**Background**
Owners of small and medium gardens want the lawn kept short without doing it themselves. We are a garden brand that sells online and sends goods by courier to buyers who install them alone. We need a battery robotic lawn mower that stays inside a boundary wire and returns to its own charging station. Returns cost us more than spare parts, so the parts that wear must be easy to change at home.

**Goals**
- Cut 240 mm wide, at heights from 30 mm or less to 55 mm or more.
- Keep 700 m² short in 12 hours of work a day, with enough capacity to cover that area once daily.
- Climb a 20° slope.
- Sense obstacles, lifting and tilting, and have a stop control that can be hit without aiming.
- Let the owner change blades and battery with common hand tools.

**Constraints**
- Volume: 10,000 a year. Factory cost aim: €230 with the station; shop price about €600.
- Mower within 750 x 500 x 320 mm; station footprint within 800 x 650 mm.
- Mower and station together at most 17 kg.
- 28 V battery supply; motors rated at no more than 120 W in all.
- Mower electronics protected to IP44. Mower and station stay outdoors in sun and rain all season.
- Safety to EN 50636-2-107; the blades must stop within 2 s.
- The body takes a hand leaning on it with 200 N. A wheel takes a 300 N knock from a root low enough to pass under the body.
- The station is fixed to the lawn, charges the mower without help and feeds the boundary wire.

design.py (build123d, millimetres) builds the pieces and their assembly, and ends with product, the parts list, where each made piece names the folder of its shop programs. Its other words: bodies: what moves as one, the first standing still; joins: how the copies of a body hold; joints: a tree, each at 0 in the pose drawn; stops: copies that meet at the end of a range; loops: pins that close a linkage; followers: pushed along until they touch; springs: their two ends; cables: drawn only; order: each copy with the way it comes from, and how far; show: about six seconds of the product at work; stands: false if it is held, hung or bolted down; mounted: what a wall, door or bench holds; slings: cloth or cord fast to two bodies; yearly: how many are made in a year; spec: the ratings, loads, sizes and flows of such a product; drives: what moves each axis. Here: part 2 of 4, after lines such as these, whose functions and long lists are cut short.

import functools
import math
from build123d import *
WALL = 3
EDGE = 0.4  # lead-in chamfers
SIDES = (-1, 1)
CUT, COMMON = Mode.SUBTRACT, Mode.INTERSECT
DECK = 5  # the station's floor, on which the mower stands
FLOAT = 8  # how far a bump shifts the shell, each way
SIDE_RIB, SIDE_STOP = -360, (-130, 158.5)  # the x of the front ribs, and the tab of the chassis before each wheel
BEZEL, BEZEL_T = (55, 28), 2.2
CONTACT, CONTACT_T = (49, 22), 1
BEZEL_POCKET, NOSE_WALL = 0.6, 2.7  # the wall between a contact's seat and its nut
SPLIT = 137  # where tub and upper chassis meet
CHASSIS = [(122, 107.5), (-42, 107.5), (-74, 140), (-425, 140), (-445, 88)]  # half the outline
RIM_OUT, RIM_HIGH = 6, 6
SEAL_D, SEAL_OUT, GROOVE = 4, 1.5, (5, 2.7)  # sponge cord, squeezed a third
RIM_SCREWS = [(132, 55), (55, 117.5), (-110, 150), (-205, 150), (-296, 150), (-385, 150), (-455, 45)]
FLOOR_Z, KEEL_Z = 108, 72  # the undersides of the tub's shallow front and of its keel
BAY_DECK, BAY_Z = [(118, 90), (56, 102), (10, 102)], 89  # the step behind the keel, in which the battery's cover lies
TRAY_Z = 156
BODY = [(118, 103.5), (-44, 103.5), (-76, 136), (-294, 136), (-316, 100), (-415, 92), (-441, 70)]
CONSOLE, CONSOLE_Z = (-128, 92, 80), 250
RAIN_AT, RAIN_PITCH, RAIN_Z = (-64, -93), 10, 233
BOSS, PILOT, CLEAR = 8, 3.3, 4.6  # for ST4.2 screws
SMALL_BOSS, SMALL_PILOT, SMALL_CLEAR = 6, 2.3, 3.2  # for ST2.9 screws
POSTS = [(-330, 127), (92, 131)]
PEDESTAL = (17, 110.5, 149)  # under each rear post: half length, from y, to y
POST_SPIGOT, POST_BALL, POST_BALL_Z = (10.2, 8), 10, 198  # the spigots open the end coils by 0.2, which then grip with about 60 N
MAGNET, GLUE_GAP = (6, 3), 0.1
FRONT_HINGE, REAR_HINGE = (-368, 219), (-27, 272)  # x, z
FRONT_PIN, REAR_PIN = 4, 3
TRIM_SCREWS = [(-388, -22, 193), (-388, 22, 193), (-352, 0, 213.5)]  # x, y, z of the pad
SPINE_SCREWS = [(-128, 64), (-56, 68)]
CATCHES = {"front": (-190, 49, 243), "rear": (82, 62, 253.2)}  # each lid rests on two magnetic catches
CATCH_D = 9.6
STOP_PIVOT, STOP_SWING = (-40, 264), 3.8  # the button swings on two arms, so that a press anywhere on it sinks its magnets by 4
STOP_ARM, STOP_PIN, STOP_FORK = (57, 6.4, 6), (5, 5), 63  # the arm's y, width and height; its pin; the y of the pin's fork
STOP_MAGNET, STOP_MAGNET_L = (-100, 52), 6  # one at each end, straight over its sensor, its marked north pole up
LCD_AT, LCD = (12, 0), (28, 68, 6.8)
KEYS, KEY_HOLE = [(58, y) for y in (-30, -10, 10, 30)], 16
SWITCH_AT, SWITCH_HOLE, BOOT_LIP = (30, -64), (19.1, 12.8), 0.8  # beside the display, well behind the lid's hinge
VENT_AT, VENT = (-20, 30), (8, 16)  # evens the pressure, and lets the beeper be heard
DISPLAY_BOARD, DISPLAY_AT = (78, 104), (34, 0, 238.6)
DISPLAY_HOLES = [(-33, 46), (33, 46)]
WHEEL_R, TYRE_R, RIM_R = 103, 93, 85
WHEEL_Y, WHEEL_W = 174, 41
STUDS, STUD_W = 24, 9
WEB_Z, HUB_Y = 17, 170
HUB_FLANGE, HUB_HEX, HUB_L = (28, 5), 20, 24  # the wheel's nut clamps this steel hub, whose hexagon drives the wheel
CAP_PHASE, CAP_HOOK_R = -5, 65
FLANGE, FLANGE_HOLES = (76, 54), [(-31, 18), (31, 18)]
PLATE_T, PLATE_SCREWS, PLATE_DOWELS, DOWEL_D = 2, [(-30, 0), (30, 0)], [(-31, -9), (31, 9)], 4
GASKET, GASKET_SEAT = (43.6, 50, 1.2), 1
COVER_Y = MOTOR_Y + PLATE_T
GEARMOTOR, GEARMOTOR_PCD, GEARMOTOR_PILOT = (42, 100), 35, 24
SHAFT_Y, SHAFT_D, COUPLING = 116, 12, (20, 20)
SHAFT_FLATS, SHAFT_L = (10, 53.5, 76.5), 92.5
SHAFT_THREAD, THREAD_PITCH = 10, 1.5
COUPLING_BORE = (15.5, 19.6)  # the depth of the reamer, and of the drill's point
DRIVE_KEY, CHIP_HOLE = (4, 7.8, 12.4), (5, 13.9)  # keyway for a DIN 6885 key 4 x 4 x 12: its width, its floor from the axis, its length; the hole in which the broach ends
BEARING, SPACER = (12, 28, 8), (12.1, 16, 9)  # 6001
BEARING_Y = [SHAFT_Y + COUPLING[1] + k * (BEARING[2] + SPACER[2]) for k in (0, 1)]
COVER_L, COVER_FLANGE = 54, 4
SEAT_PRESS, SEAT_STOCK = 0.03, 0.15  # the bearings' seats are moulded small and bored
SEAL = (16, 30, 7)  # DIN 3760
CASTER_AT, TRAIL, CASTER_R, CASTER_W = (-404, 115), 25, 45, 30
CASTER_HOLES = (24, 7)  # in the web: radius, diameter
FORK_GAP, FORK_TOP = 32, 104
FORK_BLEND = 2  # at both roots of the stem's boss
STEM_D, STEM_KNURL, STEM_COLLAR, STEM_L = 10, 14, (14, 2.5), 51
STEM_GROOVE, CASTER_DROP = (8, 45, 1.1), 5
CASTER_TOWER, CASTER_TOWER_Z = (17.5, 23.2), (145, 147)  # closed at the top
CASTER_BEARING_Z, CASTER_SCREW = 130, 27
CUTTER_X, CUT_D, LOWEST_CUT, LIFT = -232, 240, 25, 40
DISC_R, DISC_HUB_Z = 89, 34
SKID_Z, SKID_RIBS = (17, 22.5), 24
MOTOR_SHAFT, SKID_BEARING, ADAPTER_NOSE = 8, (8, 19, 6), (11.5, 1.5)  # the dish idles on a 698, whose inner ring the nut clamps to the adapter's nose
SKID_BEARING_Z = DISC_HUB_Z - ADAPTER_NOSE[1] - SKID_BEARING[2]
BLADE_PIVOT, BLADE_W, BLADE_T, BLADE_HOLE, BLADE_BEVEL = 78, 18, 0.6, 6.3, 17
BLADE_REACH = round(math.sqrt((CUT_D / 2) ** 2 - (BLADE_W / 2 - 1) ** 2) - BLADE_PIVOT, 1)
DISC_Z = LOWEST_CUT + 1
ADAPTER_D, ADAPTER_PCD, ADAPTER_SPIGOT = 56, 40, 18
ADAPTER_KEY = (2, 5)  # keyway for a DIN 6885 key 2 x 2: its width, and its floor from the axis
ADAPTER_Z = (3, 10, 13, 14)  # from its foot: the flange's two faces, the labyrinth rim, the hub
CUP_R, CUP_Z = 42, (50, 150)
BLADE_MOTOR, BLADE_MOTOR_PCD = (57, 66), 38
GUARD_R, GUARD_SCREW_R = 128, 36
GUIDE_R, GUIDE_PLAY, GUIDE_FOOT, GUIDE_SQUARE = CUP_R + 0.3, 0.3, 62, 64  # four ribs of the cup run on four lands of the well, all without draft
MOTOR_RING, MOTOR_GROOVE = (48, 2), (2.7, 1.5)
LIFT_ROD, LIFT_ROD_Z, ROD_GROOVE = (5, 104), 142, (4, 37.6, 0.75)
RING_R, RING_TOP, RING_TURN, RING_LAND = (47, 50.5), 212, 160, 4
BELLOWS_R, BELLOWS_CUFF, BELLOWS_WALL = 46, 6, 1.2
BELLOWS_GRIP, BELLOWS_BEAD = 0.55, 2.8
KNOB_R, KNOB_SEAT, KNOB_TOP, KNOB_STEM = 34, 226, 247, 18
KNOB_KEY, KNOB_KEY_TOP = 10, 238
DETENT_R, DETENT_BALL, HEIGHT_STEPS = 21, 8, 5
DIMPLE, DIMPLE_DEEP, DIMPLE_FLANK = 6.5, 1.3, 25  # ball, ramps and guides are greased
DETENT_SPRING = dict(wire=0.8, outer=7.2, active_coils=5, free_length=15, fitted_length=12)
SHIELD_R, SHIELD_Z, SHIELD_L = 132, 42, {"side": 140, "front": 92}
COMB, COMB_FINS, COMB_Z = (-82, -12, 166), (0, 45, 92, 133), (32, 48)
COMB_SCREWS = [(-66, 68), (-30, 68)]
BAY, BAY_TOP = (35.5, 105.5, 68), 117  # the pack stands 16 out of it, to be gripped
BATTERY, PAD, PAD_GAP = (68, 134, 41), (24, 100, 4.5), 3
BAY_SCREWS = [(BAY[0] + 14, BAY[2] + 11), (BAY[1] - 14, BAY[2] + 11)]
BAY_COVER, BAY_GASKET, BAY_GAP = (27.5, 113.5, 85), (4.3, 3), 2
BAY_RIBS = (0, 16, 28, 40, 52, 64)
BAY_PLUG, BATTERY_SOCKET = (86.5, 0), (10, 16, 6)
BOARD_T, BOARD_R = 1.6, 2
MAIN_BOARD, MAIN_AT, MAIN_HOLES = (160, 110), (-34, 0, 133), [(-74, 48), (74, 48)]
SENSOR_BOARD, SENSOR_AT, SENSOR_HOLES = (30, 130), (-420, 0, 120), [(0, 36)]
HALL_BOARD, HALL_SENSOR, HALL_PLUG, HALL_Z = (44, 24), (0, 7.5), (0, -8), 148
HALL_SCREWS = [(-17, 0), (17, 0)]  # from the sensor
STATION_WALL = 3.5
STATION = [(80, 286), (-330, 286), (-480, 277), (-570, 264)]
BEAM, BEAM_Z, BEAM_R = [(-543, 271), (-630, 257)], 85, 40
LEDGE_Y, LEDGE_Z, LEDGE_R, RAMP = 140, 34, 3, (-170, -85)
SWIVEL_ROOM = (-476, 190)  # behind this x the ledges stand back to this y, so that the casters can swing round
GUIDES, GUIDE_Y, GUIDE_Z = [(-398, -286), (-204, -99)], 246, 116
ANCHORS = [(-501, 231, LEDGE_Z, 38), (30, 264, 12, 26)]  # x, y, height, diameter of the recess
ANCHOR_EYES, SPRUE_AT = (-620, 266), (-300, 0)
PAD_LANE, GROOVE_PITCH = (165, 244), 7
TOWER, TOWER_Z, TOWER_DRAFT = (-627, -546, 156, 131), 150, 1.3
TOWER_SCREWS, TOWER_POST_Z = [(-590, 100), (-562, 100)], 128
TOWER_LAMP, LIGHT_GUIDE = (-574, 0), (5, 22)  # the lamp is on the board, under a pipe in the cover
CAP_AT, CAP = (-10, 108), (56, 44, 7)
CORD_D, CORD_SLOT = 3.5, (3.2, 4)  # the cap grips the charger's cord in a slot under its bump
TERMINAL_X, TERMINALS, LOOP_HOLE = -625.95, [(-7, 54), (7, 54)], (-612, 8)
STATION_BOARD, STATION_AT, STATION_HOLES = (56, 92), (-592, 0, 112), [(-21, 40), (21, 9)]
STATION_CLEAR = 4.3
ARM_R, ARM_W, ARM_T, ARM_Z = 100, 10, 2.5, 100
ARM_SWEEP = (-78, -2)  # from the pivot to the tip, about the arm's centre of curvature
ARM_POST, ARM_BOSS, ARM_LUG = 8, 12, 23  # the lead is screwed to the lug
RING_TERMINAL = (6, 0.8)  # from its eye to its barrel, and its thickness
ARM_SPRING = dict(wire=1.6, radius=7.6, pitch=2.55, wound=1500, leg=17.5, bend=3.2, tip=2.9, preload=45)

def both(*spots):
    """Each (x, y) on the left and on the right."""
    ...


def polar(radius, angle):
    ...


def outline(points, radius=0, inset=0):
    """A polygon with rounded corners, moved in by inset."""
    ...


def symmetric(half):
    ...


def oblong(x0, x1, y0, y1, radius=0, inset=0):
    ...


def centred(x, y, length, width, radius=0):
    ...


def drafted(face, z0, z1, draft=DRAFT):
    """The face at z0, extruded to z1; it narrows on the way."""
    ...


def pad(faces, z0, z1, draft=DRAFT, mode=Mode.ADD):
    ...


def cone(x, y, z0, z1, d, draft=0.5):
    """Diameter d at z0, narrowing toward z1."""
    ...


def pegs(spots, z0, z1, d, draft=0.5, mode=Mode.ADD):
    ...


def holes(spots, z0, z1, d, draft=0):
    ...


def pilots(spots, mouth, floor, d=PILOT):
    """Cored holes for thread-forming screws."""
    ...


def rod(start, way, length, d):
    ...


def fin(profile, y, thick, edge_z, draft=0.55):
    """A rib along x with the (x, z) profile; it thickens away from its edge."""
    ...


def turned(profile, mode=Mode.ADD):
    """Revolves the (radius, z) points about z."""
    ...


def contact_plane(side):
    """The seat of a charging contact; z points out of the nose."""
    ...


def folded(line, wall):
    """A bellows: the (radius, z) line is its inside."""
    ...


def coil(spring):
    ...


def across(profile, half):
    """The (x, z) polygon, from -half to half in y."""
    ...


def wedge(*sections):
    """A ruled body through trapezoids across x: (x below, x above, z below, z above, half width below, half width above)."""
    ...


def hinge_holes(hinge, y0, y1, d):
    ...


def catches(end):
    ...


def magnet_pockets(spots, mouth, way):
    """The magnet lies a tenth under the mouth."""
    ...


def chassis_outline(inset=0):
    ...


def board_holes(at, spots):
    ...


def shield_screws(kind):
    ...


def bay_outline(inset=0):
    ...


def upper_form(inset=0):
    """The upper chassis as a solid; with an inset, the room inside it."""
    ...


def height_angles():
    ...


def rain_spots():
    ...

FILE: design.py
def console_screws():
    return [*board_holes(DISPLAY_AT, both(*DISPLAY_HOLES)), *(spot for at in both(STOP_MAGNET) for spot in board_holes(at, HALL_SCREWS))]


def make_upper_chassis():
    under, lugs = CONSOLE_Z - WALL, both(*RIM_SCREWS)
    (px, _), (half, near, far), knob = POSTS[1], PEDESTAL, [(CUTTER_X, 0)]
    pedestals = lambda inset: [oblong(px - half, px + half, side * near, side * far, 5, inset) for side in SIDES]
    brace = lambda top, reach: [(BODY[0][1] - 2.5, SPLIT + 1), (reach + 0.5, SPLIT + 1), (reach, TRAY_Z - 1), (BODY[0][1] - 2.5, top)]
    with BuildPart() as upper:
        add(upper_form())
        pad(chassis_outline(-RIM_OUT), SPLIT, SPLIT + WALL)
        pad([centred(x, y, 12, 12, 3) for x, y in lugs], SPLIT, SPLIT + WALL)
        pad(pedestals(0), SPLIT, TRAY_Z, 2)
        # Two braces and a web tie each pedestal to the wall; a tab before each wheel is the shell's side stop
        for x, top, reach in ((px - half + 2.6, 196, far - 5), (px + half - 2.6, 196, far - 5), (px, TRAY_Z - 0.5, near + 2)):
            add([fin(brace(top, reach), -side * x, 2, top).rotate(Axis.Z, side * 90) for side in SIDES])
        pad([oblong(SIDE_STOP[0] - FLOAT - 5, RIM_SCREWS[2][0], side * (CHASSIS[2][1] + 2), side * SIDE_STOP[1], 2) for side in SIDES], SPLIT, SPLIT + WALL)
        pad(centred(*RAIN_AT, 21.4, 9.6, 4.6), RAIN_Z - 8, RAIN_Z, 3)  # oval boss of the rain electrodes
        add(upper_form(WALL), mode=CUT)
        pad(pedestals(WALL), SPLIT, TRAY_Z - WALL, 2, CUT)
        holes(lugs, SPLIT, SPLIT + WALL, CLEAR)
        # Spigots for the posts' springs
        pegs(both(*POSTS), TRAY_Z, TRAY_Z + POST_SPIGOT[1], POST_SPIGOT[0], 0)
        holes(both(*POSTS), TRAY_Z - WALL, TRAY_Z + POST_SPIGOT[1] - 2.5, POST_SPIGOT[0] - 5, 1)
        # Pads for the trim and the lids' catches; posts under the pins of the rear lid and of the button's arms
        for x, y, z in TRIM_SCREWS:
            middle = z - 3.4 - 1.9 * (z > 200)
            pegs([(x, y)], middle, z, 9.6)
            pegs([(x, y)], middle, z - 8, 9.6)
            holes([(x, y)], z - 8, z, CLEAR)
        for end, (_, _, z) in CATCHES.items():
            pegs(catches(end), z - 4.5, z, CATCH_D + 0.3, 2)
            magnet_pockets(catches(end), z, -1)
        pad([centred(REAR_HINGE[0], side * 55.5, 7, 3.4) for side in SIDES], CONSOLE_Z, REAR_HINGE[1] - REAR_PIN / 2 - 0.1)
        pad([centred(STOP_PIVOT[0], side * STOP_FORK, 8, 3) for side in SIDES], CONSOLE_Z, STOP_PIVOT[1] - STOP_PIN[0] / 2 - 0.1)
        holes(both(*SPINE_SCREWS), under, CONSOLE_Z, CLEAR)
        # Bearing of the height knob, five dimples for its detent, and their ticks
        pegs(knob, KNOB_SEAT - WALL, RING_TOP + 1, KNOB_STEM + 7.4, 1)
        holes(knob, KNOB_SEAT, RING_TOP, KNOB_STEM + 0.4, 0.6)
        holes(knob, KNOB_SEAT, KNOB_SEAT - 4, KNOB_STEM + 3.3)
        for angle in height_angles():
            (x, y), turn = polar(DETENT_R, angle), Location((CUTTER_X, 0, 0), (0, 0, angle))
            holes([(CUTTER_X + x, y)], KNOB_SEAT, KNOB_SEAT - DIMPLE_DEEP, DIMPLE, 90 - DIMPLE_FLANK)
            pad(centred(KNOB_R + 4, 0, 4, 1.4).moved(turn), KNOB_SEAT, KNOB_SEAT - 0.6, 5, CUT)
        # Console
        pad([centred(*LCD_AT, LCD[0] - 4, LCD[1] - 4, 2), centred(*SWITCH_AT, *SWITCH_HOLE)], CONSOLE_Z, under, 0, CUT)
        pad(centred(*SWITCH_AT, SWITCH_HOLE[0] + 5, SWITCH_HOLE[1] + 4, 1), under, under + 1, 5, CUT)  # thin enough for the switch's clips
        holes(KEYS, under, CONSOLE_Z, KEY_HOLE)
        holes([VENT_AT], under, CONSOLE_Z, VENT[0])
        pegs(console_screws(), under, DISPLAY_AT[2] + BOARD_T, SMALL_BOSS)
        pilots(console_screws(), DISPLAY_AT[2] + BOARD_T, under + 1.7, SMALL_PILOT)
        pad(centred(*RAIN_AT, 15.6, 4.4, 2), RAIN_Z - 12, RAIN_Z - WALL, mode=CUT)
        holes(rain_spots(), RAIN_Z - WALL, RAIN_Z, 3)
    return upper.part


def make_rim_seal():
    path = chassis_outline(-SEAL_OUT).outer_wire()
    with BuildPart() as seal:
        sweep(Face(Wire.make_circle(SEAL_D / 2, Plane(path @ 0, z_dir=path % 0))), path, is_frenet=False)
    return seal.part


def make_battery_cover():
    """A ribbed pan. Its rims and four feet seat on the tub, and so set the gasket's squeeze."""
    (front, rear, half), top, gasket = BAY_COVER, BAY_Z - BAY_GAP, BAY_GASKET[0]
    floor, under = BAY_TOP - BATTERY[2] - 2 * PAD_GAP, top - WALL
    rib = lambda wall, edge: [(wall - 1.5, under + 1), (edge - 1, under + 1), (edge - 1.2, under - 4), (wall - 1.5, floor + 1)]
    with BuildPart() as cover:
        pad(oblong(front, rear, -half, half, 8), BAY_Z, under, 3)
        pad(bay_outline(-WALL), under, floor - WALL, 2)
        add([fin(rib(BAY[1] + WALL, rear), y, 1.8, floor) for y in sorted({side * y for y in BAY_RIBS for side in SIDES})])
        add([fin(rib(BAY[2] + WALL, half), -side * x, 1.8, floor).rotate(Axis.Z, side * 90) for x in (BAY[0] + 4, (BAY[0] + BAY[1]) / 2, BAY[1] - 4) for side in SIDES])
        pad(bay_outline(-gasket - 0.2), BAY_Z, top, mode=CUT)
        lands = [oblong(front + 3, rear - 3, side * (BAY[2] + gasket + 2.6), side * (half - 2.6), 3) for side in SIDES]
        add([drafted(land, BAY_Z, top) - [cone(x, y, top, BAY_Z, 9, 1) for x, y in both(*BAY_SCREWS)] for land in lands], mode=CUT)
        pad(bay_outline(), top, floor, 1.5, CUT)
        holes(both(*BAY_SCREWS), under, BAY_Z, CLEAR, 0.5)
    return cover.part


def make_battery_gasket():
    wide, thick = BAY_GASKET
    with BuildPart() as gasket:
        pad(bay_outline(-wide), 0, thick, 0)
        pad(bay_outline(), 0, thick, 0, CUT)
    return gasket.part


def make_battery_pad():
    with BuildPart() as foam:
        pad(centred(0, 0, *PAD[:2], 3), 0, PAD[2], 0)
    return foam.part


def make_comb_shield():
    (front, rear, half), under, (tips, bar) = COMB, KEEL_Z - WALL, COMB_Z
    with BuildPart() as comb:
        pad(oblong(front, rear, -half, half, 6), KEEL_Z, under, 2)
        pad(oblong(front + 1, front + 4, 4 - half, half - 4), under, bar)
        profile = [(front + 2.5, under), (front + 2.8, bar + 1), (rear - 16, tips), (rear - 6, tips), (rear - 2, under)]
        add([fin(profile, y, 1.4, tips, 1.2) for y in sorted({side * y for y in COMB_FINS for side in SIDES})])
        holes(both(*COMB_SCREWS), under, KEEL_Z, CLEAR)
    return comb.part


def shield(kind):
    half, under = SHIELD_L[kind] / 2, FLOOR_Z - WALL
    with BuildPart() as part:
        pad(oblong(SHIELD_R - 18, SHIELD_R + 5, -half, half, 3), FLOOR_Z, under, 2)
        pad(oblong(SHIELD_R, SHIELD_R + 3.4, 2 - half, half - 2), under, SHIELD_Z, 0.7)
        holes(shield_screws(kind), under, FLOOR_Z, CLEAR)
    return part.part


def make_side_shield():
    return shield("side")


def make_front_shield():
    return shield("front")


def bare_board(size, spots, hole=SMALL_CLEAR):
    with BuildPart() as board:
        pad(centred(0, 0, *size, BOARD_R), 0, BOARD_T, 0)
        holes(spots, 0, BOARD_T, hole)
    return board.part


def make_main_board():
    return bare_board(MAIN_BOARD, both(*MAIN_HOLES))


def make_sensor_board():
    return bare_board(SENSOR_BOARD, both(*SENSOR_HOLES))


def make_display_board():
    return bare_board(DISPLAY_BOARD, both(*DISPLAY_HOLES))


def make_hall_board():
    return bare_board(HALL_BOARD, board_holes(HALL_SENSOR, HALL_SCREWS))


def make_station_board():
    return bare_board(STATION_BOARD, both(*STATION_HOLES), STATION_CLEAR)


# ======== Wheels and their drives; z is the axle, pointing outward

def ring_spots(radius, count, start=0):
    return [polar(radius, start + 360 * k / count) for k in range(count)]


def turned_about_z(face, count, start=0):
    return [face.rotate(Axis.Z, start + 360 * k / count) for k in range(count)]


def flange_outline():
    return centred(0, 0, *FLANGE, 7)


def make_motor_gasket():
    return sleeve(*GASKET)


def make_motor_plate():
    with BuildPart() as plate:
        pad(flange_outline(), 0, PLATE_T, 0)
        holes([(0, 0)], 0, PLATE_T, GEARMOTOR_PILOT + 0.1)
        holes([*ring_spots(GEARMOTOR_PCD / 2, 4, 45), *both(*FLANGE_HOLES)], 0, PLATE_T, CLEAR)
        holes(PLATE_SCREWS, 0, PLATE_T, SMALL_CLEAR)
        holes(PLATE_DOWELS, 0, PLATE_T, DOWEL_D + 0.1)
    return plate.part


def make_motor_cover(bored=True):
    """Two dowels and two screws hold the motor plate on it, so that the whole drive is built on the bench."""
    seat, lip, (first, second), wide = (BEARING[1] - SEAT_PRESS) / 2, SEAL[1] / 2, (y - COVER_Y for y in BEARING_Y), BEARING[2]
    inner, outer = (seat, seat) if bored else (seat - SEAT_STOCK - 0.1, seat - SEAT_STOCK)
    with BuildPart() as cover:
        pad(flange_outline(), 0, COVER_FLANGE)
        turned([(0, 0), (24.8, 0), (24.6, 6), (17.9, 16), (17.4, COVER_L), (0, COVER_L)])
        add([fin([(side * x, z) for x, z in ((16, 3), (36, 3), (35.5, 6), (17, 44), (16, 44))], 0, 1.6, 44) for side in SIDES])
        turned([(0, 0), (21.8, 0), (21.6, 4.5), (seat + 0.5, 14.5), (seat + 0.45, first - 1), (outer, first), (inner, first + wide), (12.8, first + wide), (12.6, second),
                (inner, second), (outer, second + wide), (lip - 0.4, second + wide), (lip - 0.3, COVER_L - SEAL[2]), (lip - 0.15, COVER_L - SEAL[2]), (lip - 0.05, COVER_L - 0.6), (lip + 0.5, COVER_L), (0, COVER_L)], CUT)
        holes([(0, 0)], 0, GASKET_SEAT, GASKET[1] + 0.4, 2)
        pegs(PLATE_DOWELS, 0, 0.2 - PLATE_T, DOWEL_D, 5)
        pegs(PLATE_SCREWS, COVER_FLANGE, 10.5, SMALL_BOSS + 0.3)
        pilots(PLATE_SCREWS, 0, 8.5, SMALL_PILOT)
        holes(both(*FLANGE_HOLES), COVER_FLANGE, 0, CLEAR, 0.6)
    return cover.part


def shaft_profile():
    """From the threaded end to the coupling: (radius, z)."""
    r, thread, shoulder, (d, end) = SHAFT_D / 2, SHAFT_THREAD / 2, SHAFT_FLATS[2], COUPLING
    return [(thread - 1, SHAFT_L), (thread, SHAFT_L - 1), (thread, shoulder), (r - 0.5, shoulder), (r, shoulder - 0.5), (r, end), (SPACER[1] / 2, end), (SPACER[1] / 2, end - 0.5), (d / 2, end - 0.5), (d / 2, 0)]


def make_wheel_shaft():
    (flats, start, end), (reamed, point), (key, floor, length), r = SHAFT_FLATS, COUPLING_BORE, DRIVE_KEY, SHAFT_D / 2
    drilled = r - 0.125
    with BuildPart() as shaft:
        turned([(0, SHAFT_L), *shaft_profile(), (r + 0.5, 0), (r, 0.5), (r, reamed), (drilled, reamed), (drilled, point - drilled / math.tan(math.radians(59))), (0, point)])
        pad([oblong(side * flats / 2, side * 8, -8, 8) for side in SIDES], start, end, 0, CUT)
        add(rod((-12, 0, CHIP_HOLE[1]), (1, 0, 0), 24, CHIP_HOLE[0]), mode=CUT)
        pad(oblong(0, floor, -key / 2, key / 2), 0, length, 0, CUT)
    return shaft.part


def hub_bore():
    """The wheel shaft's section at its flats, with 0.1 of play."""
    with BuildSketch() as bore:
        Circle(SHAFT_D / 2 + 0.05)
        Rectangle(SHAFT_FLATS[0] + 0.1, 2 * SHAFT_D, mode=COMMON)
    return bore.face()


def make_wheel_hub():
    d, thick = HUB_FLANGE
    with BuildPart() as hub:
        pegs([(0, 0)], 0, thick, d, 0)
        pad(hexagon(HUB_HEX), thick, HUB_L, 0)
        fillet(hub.edges().filter_by(GeomType.LINE).filter_by_position(Axis.Z, thick - 0.1, thick + 0.1), 0.5)
        pad(hub_bore(), 0, HUB_L, 0, CUT)
    return hub.part


def sleeve(bore, d, length):
    with BuildPart() as part:
        pegs([(0, 0)], 0, length, d, 0)
        holes([(0, 0)], 0, length, bore)
    return part.part


def make_shaft_collar():
    bore, d, length = SPACER
    with BuildPart() as collar:
        turned([(bore / 2, 0), (d / 2 - EDGE, 0), (d / 2, EDGE), (d / 2, length - EDGE), (d / 2 - EDGE, length), (bore / 2, length)])
    return collar.part


def make_wheel_body(hub=True):
    """Moulded over its steel hub."""
    top, seat = WEB_Z + WALL, HUB_Y + HUB_FLANGE[1] - WHEEL_Y
    window = outline([polar(30, -12), polar(72, -14), polar(75, 10), polar(72, 34), polar(30, 26)], 4)
    with BuildPart() as wheel:
        turned([(8.3, seat), (14, seat), (14.3, WEB_Z), (RIM_R - 3.2, WEB_Z), (RIM_R - 2.8, 0), (RIM_R - 0.3, 0), (RIM_R, top), (RIM_R - 0.3, WHEEL_W), (RIM_R - 2.9, WHEEL_W), (RIM_R - 3.2, top), (8.3, top), (8, top / 2)])
        pad([rib for start in (42, 96) for rib in turned_about_z(oblong(13, RIM_R - 2, -1.2, 1.2), 3, start)], WEB_Z, 2)
        pad(turned_about_z(window, 3), top, WEB_Z, mode=CUT)
        pad(turned_about_z(oblong(CAP_HOOK_R - 3.4, CAP_HOOK_R + 0.2, -4.5, 4.5), 3, 60), top, WEB_Z, 0, CUT)
        if hub:
            add(make_wheel_hub().moved(Pos(Z=HUB_Y - WHEEL_Y)), mode=CUT)
    return wheel.part


def stud_rows():
    """For each row of studs: the tyre's side that it stands at, the way inward, its first angle."""
    return [(WHEEL_W, -1, -CAP_PHASE), (0, 1, -CAP_PHASE + 180 / STUDS)]


def stud_shape():
    """A stud's root and tip: radius, half thickness, and from and to how far from the tyre's side."""
    return [(TYRE_R - 1, 4.7, 0.3, STUD_W + 1), (math.sqrt(WHEEL_R ** 2 - 2 ** 2), 2, 2.5, STUD_W - 1)]


def make_tyre():
    with BuildPart() as tyre:
        turned([(RIM_R - 0.3, 0), (TYRE_R, 0), (TYRE_R, WHEEL_W), (RIM_R - 0.3, WHEEL_W), (RIM_R, WEB_Z + WALL)])
        for edge, way, start in stud_rows():
            stud = Solid.make_loft([Wire.make_polygon([(r, -half, edge + way * a), (r, half, edge + way * a), (r, half, edge + way * b), (r, -half, edge + way * b)]) for r, half, a, b in stud_shape()], ruled=True)
            add(turned_about_z(stud, STUDS, start))
    return tyre.part


def make_wheel_cap():
    seat, panel, face, r = WEB_Z + WALL, 30, 38.4, RIM_R - 3.35
    fork = [(20, 12), (50, 16.5), (66, 37), (74, 22)]
    star = [(Vector(x, y).rotate(Axis.Z, 120 * k)) for k in range(3) for x, y in [*((x, -y) for x, y in fork), *reversed(fork)]]
    window = outline(symmetric([(26, 0.8), (56, 8), (66.5, 21.5), (69.5, 8)]))
    recess = outline(symmetric([(34, 15), (52, 31), (62.5, 21), (66, 0.1)])[:4] + symmetric([(34, 15), (52, 31), (62.5, 21)])[3:], 4)
    with BuildPart() as room:
        turned([(0, seat), (r - 2, seat), (r - 2.3, WHEEL_W - 2.6), (78, WHEEL_W - 2.6), (72.6, 32.4), (71.6, panel - 3), (0, panel - 3)])
        add(drafted(outline(star, 0, 2.6), panel - 3, face - 2.2, 4) & cone(0, 0, seat, face, 2 * 77.5, 0))
    with BuildPart() as cap:
        turned([(0, seat), (r, seat), (r - 0.3, WHEEL_W - 0.4), (77, WHEEL_W - 0.4), (70.6, 33.4), (69.8, panel), (0, panel)])
        pad(outline(star), panel - 1, face, 10)
        pad(outline([Vector(x, y).rotate(Axis.Z, 120 * k) for k in range(3) for x, y in ((20, -8), (24, 0), (20, 8))]), face, face + 0.8, 20)
        pad(turned_about_z(recess, 3, 60), panel, panel - 1, 20, CUT)
        add(room.part, mode=CUT)
        pad(turned_about_z(window, 3), face + 1, seat + 1, 1, CUT)
        # Three snap hooks, each with a slot in the cap over its barb
        hook = [(CAP_HOOK_R - 2, panel - 2.5), (CAP_HOOK_R - 1.8, WEB_Z - 4), (CAP_HOOK_R - 0.4, WEB_Z - 4), (CAP_HOOK_R + 0.9, WEB_Z - 0.8), (CAP_HOOK_R + 0.9, WEB_Z - 0.1), (CAP_HOOK_R + 0.1, WEB_Z - 0.1), (CAP_HOOK_R - 0.1, panel - 2.5)]
        add(turned_about_z(fin(hook, 0, 7.8, WEB_Z - 4), 3, 60))
        pad(turned_about_z(oblong(CAP_HOOK_R - 0.2, CAP_HOOK_R + 1.6, -4.4, 4.4), 3, 60), panel + 1, panel - 3, 0, CUT)
    return cap.part


# ======== Casters; the swivel is z, the ground z = 0

def axle_holes(y0, y1):
    return hinge_holes((TRAIL, CASTER_R), y0, y1, 6.4)

def make_caster_fork(side_holes=True):
    crown, gap = 2 * CASTER_R + 4, FORK_GAP / 2
    lean = lambda z: (z - CASTER_R) / 110
    section = [(gap + 3.6 + lean(30), 30), (gap + 3.6 + lean(crown + 4), crown + 4), (0, crown + 4), (0, crown), (gap - lean(crown), crown), (gap - lean(30), 30)]
    with BuildPart() as fork:
        add(across([(-14, crown + 4), (-13.8, crown - 1), (TRAIL - 10, CASTER_R - 3), (TRAIL - 5, CASTER_R - 9), (TRAIL + 5, CASTER_R - 9), (TRAIL + 10, CASTER_R - 3), (TRAIL + 11, crown + 4)], 25))
        points = [p for p in section if p[0]]
        extrude(Face(Wire.make_polygon([(-20, y, z) for y, z in [points[1], points[0], *reversed(points[2:]), *((-y, z) for y, z in (*points[2:], points[0], points[1]))]])), 60, dir=(1, 0, 0), mode=COMMON)
        pegs([(0, 0)], crown + 4, FORK_TOP, 18, 1)
        pegs([(0, 0)], crown, FORK_TOP - STEM_KNURL - 1, 18, 1)
        fillet(fork.edges().filter_by(GeomType.CIRCLE).filter_by_position(Axis.Z, crown, crown + 4), FORK_BLEND)
        holes([(0, 0)], FORK_TOP, FORK_TOP - STEM_KNURL - 1, STEM_D - 0.2, 0.6)
        if side_holes:
            holes([(0, 0)], FORK_TOP, FORK_TOP - STEM_KNURL - 1, STEM_D)  # reamed
            add(axle_holes(12, 25), mode=CUT)
    return fork.part


def make_caster_wheel():
    half = CASTER_W / 2
    with BuildPart() as wheel:
        for side in SIDES:
            z = lambda height: side * height
            tread = Edge.make_three_point_arc((CASTER_R - 0.05, 0, z(3)), (CASTER_R - 0.6, 0, z(10)), (CASTER_R - 1.7, 0, z(half - 0.5)))
            corners = [(r, 0, z(h)) for r, h in ((CASTER_R - 1.7, half - 0.5), (CASTER_R - 3.1, half - 0.5), (CASTER_R - 3.25, 1.5), (8.2, 1.5), (7.9, half + 0.7), (5.28, half + 0.7), (5.12, 0), (CASTER_R, 0), (CASTER_R - 0.05, 3))]
            revolve(Face(Wire([tread, *(Edge.make_line(a, b) for a, b in zip(corners, corners[1:]))])), Axis.Z)
            for r in (16, 37):
                turned([(r - 1.1, z(1.5)), (r - 0.9, z(12)), (r + 0.9, z(12)), (r + 1.1, z(1.5))])
        holes(ring_spots(CASTER_HOLES[0], 3, 50), 1.5, -1.5, CASTER_HOLES[1], 1)
    return wheel.part


def make_caster_bearing(reamed=True):
    """Pushed into its tower from below with the caster clipped in it, and held by one screw on its -y side."""
    under, thrust = FLOOR_Z - WALL, FORK_TOP + STEM_COLLAR[1]
    with BuildPart() as bearing:
        pad(outline([(-13, 13), (-13, -8), (-5, -CASTER_SCREW - 6), (5, -CASTER_SCREW - 6), (13, -8), (13, 13)], 4), FLOOR_Z, under, 2)
        pegs([(0, 0)], FLOOR_Z, CASTER_BEARING_Z, CASTER_TOWER[0] - 0.1, 0.55)
        holes([(0, 0)], under, thrust, STEM_COLLAR[0] + 1, 3)
        holes([(0, 0)], thrust, CASTER_BEARING_Z, *((STEM_D, 0) if reamed else (STEM_D - 0.2, 0.55)))
        holes([(0, -CASTER_SCREW)], under, FLOOR_Z, CLEAR)
    return bearing.part


def stem_profile():
    """From the top down: (radius, z), with z = 0 at the foot of the knurl."""
    r, collar, (groove, at, wide) = STEM_D / 2 - 0.075, STEM_KNURL + STEM_COLLAR[1], STEM_GROOVE
    return [(r - 0.5, STEM_L), (r, STEM_L - 0.5), (r, at + wide), (groove / 2, at + wide), (groove / 2, at), (r, at), (r, collar),
            (STEM_COLLAR[0] / 2, collar), (STEM_COLLAR[0] / 2, STEM_KNURL), (STEM_D / 2 + 0.02, STEM_KNURL), (STEM_D / 2 + 0.02, 0.8), (STEM_D / 2 - 0.8, 0)]


def make_caster_stem():
    with BuildPart() as stem:
        turned([(0, STEM_L), *stem_profile(), (0, 0)])
    return stem.part


# ======== Cutter and height unit; the cutter's axis is z, the ground z = 0

def lift_rod_holes(inner, outer):
    return [rod((side * inner, 0, LIFT_ROD_Z), (side, 0, 0), outer - inner, LIFT_ROD[0] + 0.2) for side in SIDES]


def rod_profile():
    """From one end to the other, with a groove for a clip inside each wall of the cup."""
    (r, half), (root, inner, wide) = (size / 2 for size in LIFT_ROD), ROD_GROOVE
    end = [(r - 0.5, half), (r, half - 0.5), (r, inner + wide), (root / 2, inner + wide), (root / 2, inner), (r, inner)]
    return [*end, *((radius, -z) for radius, z in reversed(end))]


def make_lift_rod():
    with BuildPart() as bar:
        turned([(0, LIFT_ROD[1] / 2), *rod_profile(), (0, -LIFT_ROD[1] / 2)])
    return bar.part


def cup_ribs():
    """The rounded corners of a square, where they stand out of the cup's wall."""
    low, high = CUP_Z
    return (drafted(centred(0, 0, GUIDE_SQUARE, GUIDE_SQUARE), high, GUIDE_FOOT, 0) & cone(0, 0, low, high, 2 * GUIDE_R, 0)) - cone(0, 0, high, low, 2 * CUP_R - WALL)


def make_motor_cup(side_holes=True):
    (low, high), guard = CUP_Z, ring_spots(GUARD_SCREW_R, 3, 30)
    bosses = [drafted(face, low + WALL, low + 18) for face in turned_about_z(oblong(GUARD_SCREW_R - BOSS / 2, CUP_R + 8, -BOSS / 2, BOSS / 2, 3), 3, 30)]
    with BuildPart() as cup:
        pegs([(0, 0)], high, low, 2 * CUP_R)
        add(cone(0, 0, high, low + WALL, 2 * (CUP_R - WALL)) - bosses, mode=CUT)
        pilots(guard, low, low + 15.5)
        ring, (wide, deep) = sum(MOTOR_RING) / 2, MOTOR_GROOVE
        turned([(ring + side * (wide / 2 - 0.05 * (z < 0)), low + WALL + z) for side, z in ((-1, 0), (1, 0), (1, -deep), (-1, -deep))], CUT)
        holes([(0, 0)], low, low + WALL, 25.2)  # the motor's pilot
        holes(ring_spots(BLADE_MOTOR_PCD / 2, 4, 45), low, low + WALL, CLEAR)
        if side_holes:
            add(cup_ribs())
            add(lift_rod_holes(CUP_R - 8, CUP_R + 2), mode=CUT)
    return cup.part


def make_height_ring():
    """Two stepped ramps lift the cup by its rod. At each setting the rod lies on a level land, so that the cutter's weight can't turn the ring.
    A post at each end of a ramp is its stop, and carries the bar to the knob."""
    (inner, outer), foot, taper = RING_R, FLOOR_Z + WALL, 0.9
    lowest, past = LIFT_ROD_Z - LIFT_ROD[0] / 2, math.degrees(math.asin(LIFT_ROD[0] / 2 / (inner - taper / 2)))

    def section(step, side):
        share = step / (HEIGHT_STEPS - 1)
        post = side * (share == (side < 0))
        z = lowest + LIFT * share
        lean = post * (RING_TOP + 1 - z) * math.tan(math.radians(0.6))
        angle = side * (past if post else RING_LAND / 2) - RING_TURN * share
        return Wire.make_polygon([(inner - 3, 0, z), (outer + 4, 0, z), (outer + 4, lean, RING_TOP + 1), (inner - 3, lean, RING_TOP + 1)]).rotate(Axis.Z, angle)

    with BuildPart() as ring:
        turned([(inner, foot), (outer, foot), (outer - taper, RING_TOP), (inner - taper, RING_TOP)])
        gap = Solid.make_loft([section(step, side) for step in range(HEIGHT_STEPS) for side in (1, -1)], ruled=True)
        add(turned_about_z(gap, 2), mode=CUT)
        bar = (180 - RING_TURN) / 2
        pad(outline(symmetric([(inner + 0.7, 4.4), (inner - 4, 4.4), (10, 8), (-10, 8), (4 - inner, 4.4), (-inner - 0.7, 4.4)])).rotate(Axis.Z, bar), RING_TOP, RING_TOP - 3.4)
        pad([oblong(-inner - 0.5, inner + 0.5, y - 1, y + 1).rotate(Axis.Z, bar) for y in (-3, 3)], RING_TOP - 3.4, RING_TOP - 12)
        pad(centred(0, 0, KNOB_KEY, KNOB_KEY).rotate(Axis.Z, bar), RING_TOP, KNOB_KEY_TOP, 0.5)
        pilots([(0, 0)], KNOB_KEY_TOP, RING_TOP - 3.4)
    return ring.part


def make_height_knob():
    skirt, ball = KNOB_SEAT + 1, [polar(DETENT_R, height_angles()[0])]
    with BuildPart() as knob:
        pegs([(0, 0)], skirt, KNOB_TOP, 2 * KNOB_R, 3)
        pad(turned_about_z(oblong(KNOB_R - 2, KNOB_R + 1.2, -1.3, 1.3), 12, height_angles()[0] + 15), skirt, KNOB_TOP - 2, 2)
        pad(outline([(KNOB_R - 2, -3), (KNOB_R + 4, -1.1), (KNOB_R + 4, 1.1), (KNOB_R - 2, 3)]).rotate(Axis.Z, height_angles()[0]), skirt, skirt + 3)  # pointer
        holes([(0, 0)], skirt, KNOB_TOP - 2.5, 2 * KNOB_R - 5, 3)
        pegs([(0, 0)], KNOB_TOP - 2.5, KNOB_SEAT, KNOB_STEM + 0.6)
        pegs([(0, 0)], KNOB_SEAT, RING_TOP, KNOB_STEM, 0.6)
        pad(centred(0, 0, KNOB_KEY + 0.1, KNOB_KEY + 0.1).rotate(Axis.Z, (180 - RING_TURN) / 2), RING_TOP, KNOB_KEY_TOP, 0.5, CUT)
        holes([(0, 0)], KNOB_TOP, KNOB_KEY_TOP + 3, 12, 1)
        holes([(0, 0)], KNOB_KEY_TOP, KNOB_KEY_TOP + 3, CLEAR)
        pegs(ball, KNOB_TOP - 2.5, skirt, DETENT_BALL + 5, 0.6)
        holes(ball, skirt, KNOB_TOP - 2.9, DETENT_BALL + 0.25, 0.5)
    return knob.part


def make_detent_spring():
    return coil(DETENT_SPRING)


def cup_bellows_lines():
    high, top = FLOOR_Z - CUP_Z[0], BELLOWS_R - BELLOWS_GRIP
    foot = CUP_R - (CUP_Z[1] - CUP_Z[0]) * math.tan(math.radians(0.5)) - BELLOWS_GRIP
    first, last = BELLOWS_CUFF + 1, high - BELLOWS_CUFF + 0.5
    folds = [(top + 13.5 * (k % 2), first + k * (last - first) / 4) for k in range(1, 5)]
    return folded([(foot, 0), (foot, first), *folds, (top, high)], BELLOWS_WALL)


def make_cup_bellows():
    """The guard's collar squeezes its lower bead onto the cup, and a tie its upper one onto the tub."""
    inside, outside = cup_bellows_lines()
    (foot, _), (top, high) = inside[0], inside[-1]
    with BuildPart() as bellows:
        turned([*inside, *reversed(outside)])
        for r, z0, z1 in ((foot, 0, BELLOWS_CUFF), (top, high - 4.5, high)):
            turned([(r, z0), (r + BELLOWS_BEAD, z0), (r + BELLOWS_BEAD, z1), (r, z1)])
    return bellows.part


def make_blade_guard():
    top, hole = CUP_Z[0], ADAPTER_D / 2 + 1.5
    with BuildPart() as guard:
        turned([(hole, top), (BELLOWS_R - 2.6, top), (BELLOWS_R - 2.5, top + BELLOWS_CUFF), (BELLOWS_R - 0.1, top + BELLOWS_CUFF), (BELLOWS_R, top), (GUARD_R - 5, top), (GUARD_R - 0.5, top - 5),
                (GUARD_R, 36), (GUARD_R - 2.8, 36), (GUARD_R - 3.3, top - 6), (GUARD_R - 6.2, top - WALL), (hole + 0.1, top - WALL)])
        pad(turned_about_z(oblong(48, GUARD_R - 8, -1, 1), 12), top - WALL, top - WALL - 5)
        holes(ring_spots(GUARD_SCREW_R, 3, 30), top - WALL, top, CLEAR)
    return guard.part


def adapter_profile():
    """From the foot of the bore round to its top: (radius, z), with z = 0 on the spigot's face."""
    (under, over, rim, hub), r, spigot, (nose, proud) = ADAPTER_Z, ADAPTER_D / 2, ADAPTER_SPIGOT / 2, ADAPTER_NOSE
    return [(MOTOR_SHAFT / 2, -proud), (nose / 2, -proud), (nose / 2, 0), (spigot - 0.5, 0), (spigot, 0.5), (spigot, under), (r, under), (r, rim), (r - 2, rim), (r - 2, over), (spigot, over), (spigot, hub), (MOTOR_SHAFT / 2, hub)]


def make_disc_adapter():
    with BuildPart() as adapter:
        turned(adapter_profile())
        holes(ring_spots(ADAPTER_PCD / 2, 3), ADAPTER_Z[0], ADAPTER_Z[1], 6)  # M6
        pad(centred(ADAPTER_KEY[1] / 2, 0, *reversed(ADAPTER_KEY)), -ADAPTER_NOSE[1], ADAPTER_Z[3], 0, CUT)
    return adapter.part


def blade_spots():
    return ring_spots(BLADE_PIVOT, 3, 60)


def make_blade_disc():
    hub, low = DISC_HUB_Z, DISC_Z
    with BuildPart() as disc:
        turned([(ADAPTER_SPIGOT / 2 + 0.1, hub), (32, hub), (50, low), (DISC_R - 0.2, low), (DISC_R - 0.3, low + WALL + 6),
                (DISC_R - 2.8, low + WALL + 6), (DISC_R - 3, low + WALL), (50.6, low + WALL), (32.6, hub + WALL), (ADAPTER_SPIGOT / 2 + 0.1, hub + WALL)])
        pegs(blade_spots(), low + WALL, hub + WALL, 11)
        holes(blade_spots(), low, low + 9.5, 5)  # for M4 heat-set inserts
        holes(ring_spots(ADAPTER_PCD / 2, 3), hub, hub + WALL, 6.4)
    return disc.part


def make_skid_dish(seat=True):
    """It idles on its own bearing, over which it is moulded, and stands still on the grass. The blades swing all round over it, and their screws are reached through it."""
    (low, rim), r, (_, d, wide) = SKID_Z, DISC_R - 1.5, SKID_BEARING
    top, lip, boss = SKID_BEARING_Z + wide + 0.8, d / 2 - 1.2, d / 2 + 3
    with BuildPart() as dish:
        turned([(lip, top), (boss, top), (boss + 0.2, low + WALL), (r - 2.6, low + WALL), (r - 2.4, rim), (r, rim), (r - 0.4, low + 1.5), (r - 2, low), (lip + 1.4, low), (lip, SKID_BEARING_Z + 1)])
        pad(turned_about_z(oblong(r - 1.5, DISC_R, -0.8, 0.8), SKID_RIBS), rim, low + 2, 2)
        rib = [(boss - 1, low + 1), (boss - 1, low + 10), (30, low + 9), (36, rim), (BLADE_PIVOT - 9, rim - 1), (BLADE_PIVOT - 6, low + 1)]
        add(turned_about_z(fin(rib, 0, 2, low + 10, 1), 12, 15))
        holes(blade_spots(), low, low + WALL, 12)
        if seat:
            holes([(0, 0)], SKID_BEARING_Z, SKID_BEARING_Z + wide, d)
    return dish.part


def make_blade():
    half, land = BLADE_W / 2, BLADE_T / math.tan(math.radians(BLADE_BEVEL))
    with BuildPart() as blade:
        pad(oblong(-half, BLADE_REACH, -half, half, 1), 0, BLADE_T, 0)
        for side in SIDES:
            extrude(Face(Wire.make_polygon([(-20, side * half, 0), (-20, side * half, BLADE_T), (-20, side * (half - land), BLADE_T)])), 80, dir=(1, 0, 0), mode=CUT)
        holes([(0, 0)], 0, BLADE_T, BLADE_HOLE)
    return blade.part


# ======== Charging station, from the floor

def rounded_top(solid, radius, along=None):
    """Rounds the edges of a solid's top, or only the two that run along an axis."""
    edges = solid.faces().sort_by(Axis.Z)[-1].edges()
    return solid.fillet(radius, edges.sort_by(Axis.Y)[::3] if along else edges)


def station_form(inset=0):
    """The station's base as a solid; with an inset, the room under it."""
    low = -1
    ledge = [(-580, low), (-580, LEDGE_Z - inset), (RAMP[0] - inset / 6, LEDGE_Z - inset), (RAMP[1] - inset / 6, DECK - inset), (RAMP[1], low)]
    head = [*ledge[:2], (SWIVEL_ROOM[0] - inset - 1, LEDGE_Z - inset), (SWIVEL_ROOM[0] - inset, low)]
    swell = [(-40, low), (-40, DECK - inset - 0.5), (6, ANCHORS[1][2] - inset), (52, ANCHORS[1][2] - inset), (85, DECK - inset - 0.5), (85, low)]
    side_band = lambda profile, y, side: Solid.make_loft([Wire.make_polygon([(x, side * (edge + 0.3 * z * (edge < 300)), z) for x, z in profile]) for edge in (y + inset, 300)], ruled=True)
    with BuildPart() as form:
        pad(oblong(-600, 100, -300, 300), low, DECK - inset, 0)
        for side in SIDES:
            add([side_band(head, LEDGE_Y, side), side_band(ledge, SWIVEL_ROOM[1], side), side_band(swell, PAD_LANE[1] + 2, side)])
        add([rounded_top(drafted(oblong(x0 - 2, x1 + 2, 6 - GUIDE_Y, -330, 0, inset), low, GUIDE_Z - inset, 5), 9 - inset) for x0, x1 in GUIDES])
        plan = outline(symmetric(STATION), 25, inset)
        pad(plan, 0, 130, 1.5, COMMON)
        if not inset:
            flanks = form.faces().filter_by(lambda face: 0.02 < face.normal_at().Z < 0.03)
            fillet([edge for edge in flanks.edges() if edge.center().Z > 1 and flanks.edges().count(edge) == 1], LEDGE_R)
        add(rounded_top(drafted(outline(symmetric(BEAM), 0, inset), 0, BEAM_Z - inset, 1.5), BEAM_R - inset, Axis.X))
        pad([oblong(-680, -603, 54, 128, 22, -inset), oblong(-680, -625, -19, 19, 0, -inset)], BEAM_Z + 1, low, 1.5, CUT)
        for x, y, z, d in ANCHORS:
            holes(both((x, y)), z + 2, STATION_WALL - inset, d + 2 * inset, 3)
    return form.part


def contact_point():
    """Where the right arm touches the mower's nose, and the way from there to the arm's centre of curvature."""
    plane = contact_plane(1)
    proud = BEZEL_T - BEZEL_POCKET + CONTACT_T
    rise = (ARM_Z - DECK - plane.origin.Z - proud * plane.z_dir.Z) / plane.y_dir.Z
    return plane.from_local_coords((0, rise, proud)), Vector(plane.z_dir.X, plane.z_dir.Y).normalized()


def arm_pivot():
    point, way = contact_point()
    centre = point + way * (ARM_R + ARM_W / 2)
    x, y = polar(ARM_R, ARM_SWEEP[0])
    return round(centre.X + x, 2), round(centre.Y + y, 2)


def terminal_holes(x0, x1):
    return [rod((x0, y, z), (1, 0, 0), x1 - x0, 4) for y, z in TERMINALS]


def spring_peg():
    """The peg that the right spring's fixed leg bears on."""
    (x, y), s = arm_pivot(), ARM_SPRING
    return x - s["leg"] + 4, y - s["radius"] - s["wire"] / 2 - 2


def make_station_base(side_holes=True):
    w, top = STATION_WALL, BEAM_Z
    pivots, towers, board = both(arm_pivot()), both(*TOWER_SCREWS), board_holes(STATION_AT, both(*STATION_HOLES))
    fall = (LEDGE_Z - DECK) / (RAMP[1] - RAMP[0])
    eye = lambda y, inset: centred(ANCHOR_EYES[0], y * 0.96, 15 - 2 * inset, 36 - 2.6 * inset, 7.2 - inset)
    arrow = [(-598, -203), (-605, -203), (-586.5, -222), (-568, -203), (-575, -203), (-575, -168), (-598, -168)]
    with BuildPart() as base:
        add(station_form())
        add([drafted(eye(y, 0), 0, 48) - drafted(eye(y, 2.2), 48, 0, 0.5) for _, y in both(ANCHOR_EYES)])
        add(station_form(w), mode=CUT)
        # Ribs under the floor
        ribs = [(-546, 40), (-546, CASTER_AT[1]), (-84, 180), (-84, 210)]
        pad([*(oblong(x, 76, y - 1.2, y + 1.2) for x, y in both(*ribs)), centred(*SPRUE_AT, 2.4, 2 * CASTER_AT[1])], DECK - w + 0.5, 0)
        # Grooves of the wheel pads and of the ramps before them
        for side in SIDES:
            lane = [side * y for y in PAD_LANE]
            pad([oblong(x - 1.6, x + 1.6, *lane) for x in (GROOVE_PITCH * (k + 0.5) for k in range(-11, 11))], DECK, DECK - 1.2, 10, CUT)
            add([drafted(oblong(x - 1.6, x + 1.6, side * (SWIVEL_ROOM[1] + 12), side * 236), LEDGE_Z - fall * (x - RAMP[0]) + 1.5, LEDGE_Z - fall * (x - RAMP[0]) - 1.4, 5) for x in range(RAMP[0] + 5, RAMP[1] - 3, GROOVE_PITCH)], mode=CUT)
        x, y, z, d = ANCHORS[1]
        add([cone(*spot, z - 0.5, z + 1.5, d + 6, 10) - cone(*spot, z + 1.5, z - 0.5, d + 1, 10) for spot in both((x, y))])  # rims of the rear recesses
        add(wedge(*((x, x, 0, 8, 4, 2.5) for x in (TERMINAL_X - 4, TERMINAL_X + 8))), mode=CUT)  # notch for the boundary wire
        holes(both(*(a[:2] for a in ANCHORS)), 0, w, 12)  # with the two eyes, six holes for ground screws
        pad(outline(arrow), top - 1, top + 0.8, 5)
        # Posts for the tower's cover, the board and the arms
        pegs(towers, top, TOWER_POST_Z, 17, 1.5)
        holes(towers, top - w, TOWER_POST_Z - WALL, 12, 1.5)
        holes(towers, TOWER_POST_Z - WALL, TOWER_POST_Z, CLEAR)
        pegs(board, top, STATION_AT[2], BOSS + 0.5)
        pilots(board, STATION_AT[2], top)
        pegs(pivots, top, ARM_Z, ARM_BOSS)
        pegs(pivots, ARM_Z, ARM_Z + ARM_T + 0.3, ARM_POST, 0)
        pilots(pivots, ARM_Z + ARM_T + 0.3, top)
        pegs(both(spring_peg()), top, top + 6, 4, 0)
        pegs([SPRUE_AT], DECK - w, 0, 7, 3)
        holes([LOOP_HOLE], top - w, top, 14)  # for the loop's plug
        if side_holes:
            add(terminal_holes(-630, -615), mode=CUT)
    return base.part


def tower_form(inset=0):
    front, rear, foot, top = TOWER
    flare = [(foot + 2, BEAM_Z), (foot - 4.2, BEAM_Z + 2.6)] if inset else [(foot + 7, BEAM_Z), (foot + 6.9, BEAM_Z + 1.2), (foot - 1.8, BEAM_Z + 4.8)]
    half = [*flare, (top - 0.7 * inset, TOWER_Z - inset)]
    with BuildSketch(Plane.YZ.offset(front - 5)) as section:
        add(outline([*half, *((-y, z) for y, z in reversed(half))]))
        fillet(section.vertices().group_by(Axis.Y)[-1], 26 - inset)
        fillet([v for v in section.vertices() if abs(v.Y - flare[-1][1]) < 1e-6], 10 + inset)
    return Solid.extrude(section.sketch.face(), (rear - front + 10, 0, 0)) & drafted(oblong(front, rear, -200, 200, 0, inset), BEAM_Z, TOWER_Z + 1, TOWER_DRAFT)


def cap_plane():
    """The tower's back, which leans by its draft."""
    (y, z), lean = CAP_AT, math.tan(math.radians(TOWER_DRAFT))
    return Plane((TOWER[0] + (z - BEAM_Z) * lean, y, z), x_dir=(0, -1, 0), z_dir=(-1, 0, lean))


def cap_window(reach=2):
    """The charger's plug is reached through it."""
    return Solid.extrude(centred(0, 0, CAP[0] - 10.4, CAP[1] - 10.4, 1.8).moved(Pos(X=6) * cap_plane().location), (-6 - reach, 0, 0))


def make_tower_cover(side_holes=True):
    with BuildPart() as cover:
        add(tower_form())
        add(tower_form(WALL), mode=CUT)
        pegs(both(*TOWER_SCREWS), TOWER_Z - WALL, TOWER_POST_Z, BOSS + 0.4)
        pilots(both(*TOWER_SCREWS), TOWER_POST_Z, TOWER_Z - WALL)
        pad(oblong(-612, -560, -45, 45, 1), TOWER_Z, TOWER_Z - 0.5, 5, CUT)  # label recess
        holes([TOWER_LAMP], TOWER_Z - WALL, TOWER_Z, LIGHT_GUIDE[0] + GLUE_GAP)
        pad([oblong(-553, -540, side * 37, side * 57) for side in SIDES], BEAM_Z, ARM_Z + ARM_T + 1.5, mode=CUT)  # the arms' slots
        if side_holes:
            add(cap_window(), mode=CUT)
    return cover.part


def make_tower_cap():
    """z points away from the tower, y up."""
    wide, high, deep = CAP
    with BuildPart() as cap:
        add(rounded_top(drafted(centred(0, 0, wide, high, 3), 0, deep, 3), 1.5))
        pad(centred(0, 0, wide - 10, high - 10, 2), 0, -6, 0)
        pad(centred(0, 0, wide - 14, high - 14, 1), -6, deep - 2.5, mode=CUT)
        add(Solid.make_sphere(14, Plane((0, 9 - high / 2, deep - 10.8))) & drafted(centred(0, 0, wide - 4, high - 4), deep - 1, deep + 6, 0))  # finger bump
        pad(oblong(-CORD_SLOT[0] / 2, CORD_SLOT[0] / 2, -high / 2 - 1, 9 - high / 2), -6, CORD_SLOT[1], 0.6, CUT)
    return cap.part


def make_station_arm():
    """The right arm, about its pivot; the left one is the same, turned over."""
    centre = -Vector(polar(ARM_R, ARM_SWEEP[0]))
    at = lambda r, angle: centre + Vector(polar(r, angle))
    (start, end), half = ARM_SWEEP, ARM_W / 2
    middle = (start + end) / 2
    with BuildPart() as arm:
        with BuildSketch() as sketch:
            with BuildLine():
                ThreePointArc(at(ARM_R + half, start), at(ARM_R + half, middle), at(ARM_R + half, end))
                ThreePointArc(at(ARM_R + half, end), at(ARM_R + half - 2.5, end + 1.4), at(ARM_R, end))
                ThreePointArc(at(ARM_R, end), at(ARM_R - half, middle), at(ARM_R - half, start))
                Line(at(ARM_R - half, start), at(ARM_R + half, start))
            make_face()
            Circle(9)
            with Locations((0, ARM_LUG / 2)):
                SlotCenterToCenter(ARM_LUG, 14, rotation=90)
            fillet(sketch.vertices().filter_by(lambda v: v.X > 0 and abs(Vector(v).length - 9) < 0.01 and v.Y < -1), 3)
            Circle(ARM_POST / 2 + 0.15, mode=CUT)
            with Locations((0, ARM_LUG)):
                Circle(1.7, mode=CUT)
        extrude(amount=ARM_T)
    return arm.part


def arm_spring(side):
    """A torsion spring about z: its lower leg bears on a peg, the upturned tip of the other on the arm's back."""
    s = ARM_SPRING
    r, wire, leg, bend = s["radius"], s["wire"] / 2, s["leg"], s["bend"]
    rise = s["pitch"] * s["wound"] / 360
    angle = s["wound"] % 360 - 90
    start, way = Vector(*polar(r, angle), rise), Vector(polar(1, angle + 90))
    knee, up = start + way * (leg - bend), Vector(0, 0, 1)
    foot = knee + (way + up) * bend
    with BuildPart() as spring:
        turned([(r - wire - 0.05, -wire - 0.02), (r + wire + 0.05, -wire - 0.02), (r + wire + 0.05, rise + wire + 0.02), (r - wire - 0.05, rise + wire + 0.02)])
        add(rod((0, -r, 0), (-1, 0, 0), leg, s["wire"]))
        path = Wire([Edge.make_line(start, knee), Edge.make_tangent_arc(knee, way, foot), Edge.make_line(foot, foot + up * s["tip"])])
        sweep(Face(Wire.make_circle(wire, Plane(start, z_dir=way))), path)
        if side < 0:
            mirror(about=Plane.XZ, mode=Mode.REPLACE)
    return spring.part


def make_right_arm_spring():
    return arm_spring(1)


def make_left_arm_spring():
    return arm_spring(-1)


# ======== Bought parts

def lathe_part(profile):
    with BuildPart() as part:
        turned(profile)
    return part.part


@functools.cache
def tapping_screw(d, length):
    head, high = {4.2: (8, 3.4), 2.9: (5.5, 2.4)}[d]
    with BuildPart() as screw:
        turned([(0, -length), (0.1 * d, -length), (d / 2, 0.8 * d - length), (d / 2, 0), (head / 2, 0), (head / 2, 0.58 * high), (0.33 * head, high), (0, high)])
        pad([centred(0, 0, 0.5 * head, 0.12 * head), centred(0, 0, 0.12 * head, 0.5 * head)], high, 0.4 * high, 0, CUT)
    return screw.part


def hexagon(flats):
    return outline([polar(flats / math.sqrt(3), 60 * k) for k in range(6)])


@functools.cache
def socket_screw(d, length, button=False):
    head, high, key = {(3, True): (5.7, 1.65, 2), (4, True): (7.6, 2.2, 2.5), (6, True): (10.5, 3.3, 4), (4, False): (7, 4, 3), (6, False): (10, 6, 5)}[d, button]
    crown = [(head / 2, 0.15 * high), (0.45 * head, 0.4 * high), (0.21 * head, high)] if button else [(head / 2, 0.9 * high), (0.45 * head, high)]
    with BuildPart() as screw:
        turned([(0, -length), (0.39 * d, -length), (d / 2, 0.11 * d - length), (d / 2, 0), (head / 2, 0), *crown, (0, high)])
        pad(hexagon(key), high, 0.45 * high, 0, CUT)
    return screw.part


@functools.cache
def nut(d, flats, high, collar=0):
    with BuildPart() as part:
        pad(hexagon(flats), 0, high, 0)
        if collar:
            pegs([(0, 0)], high, high + collar, 0.94 * flats, 20)
        holes([(0, 0)], 0, high + collar, d)
    return part.part


def insert(length):
    return lathe_part([(2, 0), (2.5, 0), (2.5, -length), (2, -length)])


def dowel(d, length):
    return lathe_part([(0, 0), (0.4 * d, 0), (d / 2, 0.1 * d), (d / 2, length - 0.1 * d), (0.4 * d, length), (0, length)])


def e_clip(groove, d, thick):
    with BuildPart() as clip:
        pegs([(0, 0)], 0, thick, d, 0)
        holes([(0, 0)], 0, thick, groove)
        pad(outline(symmetric([(0, 0.425 * groove), (0.56 * d, 0.575 * groove)])), 0, thick, 0, CUT)
    return clip.part


def cable_tie():
    r = BELLOWS_R - BELLOWS_GRIP + BELLOWS_BEAD - 0.4
    with BuildPart() as tie:
        turned([(r, 0), (r + 1.2, 0), (r + 1.2, 3.6), (r, 3.6)])
        pad(centred(r + 3, 0, 4.4, 6), -0.4, 4, 0)
    return tie.part


def o_ring(bore, cord):
    with BuildPart() as ring:
        Torus((bore + cord) / 2, cord / 2)
    return ring.part


def ball(d):
    with BuildPart() as part:
        Sphere(d / 2)
    return part.part


def gearmotor_case():
    """Its lead leaves the rear end, so that it passes the tub's collar."""
    (d, length), r, pilot, bore = GEARMOTOR, GEARMOTOR[0] / 2, GEARMOTOR_PILOT / 2, SHAFT_D / 2 + 0.1
    with BuildPart() as case:
        turned([(bore, PLATE_T), (pilot, PLATE_T), (pilot, 0), (r, 0), (r, -44), (r - 1, -44), (r - 1, -47), (r, -47), (r, 3 - length), (r - 2, -length), (0, -length), (0, -20), (bore, -20)])
        holes(ring_spots(GEARMOTOR_PCD / 2, 4, 45), 0, -8, 4)
    return case.part


def gearmotor_output():
    r, (key, floor, _) = SHAFT_D / 2 - 0.01, DRIVE_KEY
    with BuildPart() as output:
        turned([(0, -19.9), (r + 0.06, -19.9), (r + 0.06, PLATE_T), (r, PLATE_T), (r, 17.5), (r - 0.5, 18), (0, 18)])
        pad(centred(floor - 2.3, 0, 4, key - 0.04), 3, 15, 0)
    return output.part


def blade_motor_stator():
    r, length = BLADE_MOTOR[0] / 2, BLADE_MOTOR[1]
    with BuildPart() as stator:
        turned([(6.05, -2), (12.5, -2), (12.5, 0), (r, 0), (r, 9), (r - 0.8, 9), (r - 0.8, length - 12), (r, length - 12), (r, length - 2), (r - 2, length), (0, length), (0, 40), (6.05, 40)])
        holes(ring_spots(BLADE_MOTOR_PCD / 2, 4, 45), 0, 8, 4)
    return stator.part


def blade_motor_rotor():
    """z = 0 at the motor's face; the shaft is keyed, and ends in M6."""
    shoulder, foot = (DISC_HUB_Z + z - CUP_Z[0] - WALL for z in (ADAPTER_Z[3], 0))
    end = SKID_BEARING_Z - CUP_Z[0] - WALL
    with BuildPart() as rotor:
        turned([(0, 39.9), (6, 39.9), (6, shoulder), (3.99, shoulder), (3.99, end + 0.5), (3, end + 0.5), (3, end - 8.6), (2.4, end - 9.2), (0, end - 9.2)])
        pad(oblong(3, 4.85, -0.97, 0.97), foot + 2, foot + 12, 0)
    return rotor.part


def battery_pack():
    with BuildPart() as pack:
        pad(centred(0, 0, *BATTERY[:2]), 0, BATTERY[2], 0)
        fillet(pack.edges(), 5)
        pad(centred(BAY_PLUG[0] - (BAY[0] + BAY[1]) / 2, 0, *BATTERY_SOCKET[:2]), BATTERY[2], BATTERY[2] + BATTERY_SOCKET[2], 0)
    return pack.part


def rocker_switch():
    with BuildPart() as switch:
        pad(centred(0, 0, 21, 15), 0, 2, 0)
        pad(centred(0, 0, 19, 12.7), 0, -11, 0)
        pad([centred(x, 0, 0.8, 4.8) for x in (-3.5, 3.5)], -11, -17, 0)
        add(across([(-8.3, 2), (8.3, 2), (8.3, 5), (0, 3.1), (-8.3, 3.1)], 5))
    return switch.part


def switch_boot():
    with BuildPart() as boot:
        pad(centred(0, 0, 23.4, 17.4, 1.5), -BOOT_LIP - 0.2, 6.6, 0)
        pad(centred(0, 0, 21, 15), 0, 5.6, 0, CUT)
        pad(centred(0, 0, 19, 12.7), -BOOT_LIP - 0.2, 0, 0, CUT)
    return boot.part


def lcd_module():
    with BuildPart() as lcd:
        pad(centred(0, 0, *LCD[:2], 1), 0, LCD[2], 0)
        pad(centred(0, 0, LCD[0] - 5, LCD[1] - 5, 2), LCD[2], LCD[2] + 2.5, 0)
    return lcd.part


def ring_terminal():
    reach, thick = RING_TERMINAL
    with BuildPart() as terminal:
        pegs([(0, 0)], 0, thick, 6, 0)
        pad(oblong(-reach, 0, -1.5, 1.5), 0, thick, 0)
        pegs([(-reach, 0)], 0, 12, 4, 0)
        holes([(0, 0)], 0, thick, 3.2)
        holes([(-reach, 0)], 12, 2, 2.3)
    return terminal.part


def lead_terminal():
    with BuildPart() as terminal:
        pegs([(0, 0)], 0, RING_TERMINAL[1], 8, 0)
        pad(oblong(0, 9, -1.6, 1.6), 0, RING_TERMINAL[1], 0)
        add(rod((8, 0, 1.8), (1, 0, 0), 9, 4))
        holes([(0, 0)], 0, RING_TERMINAL[1], 4.3)
        add(rod((11, 0, 1.8), (1, 0, 0), 6, 2.3), mode=CUT)
    return terminal.part
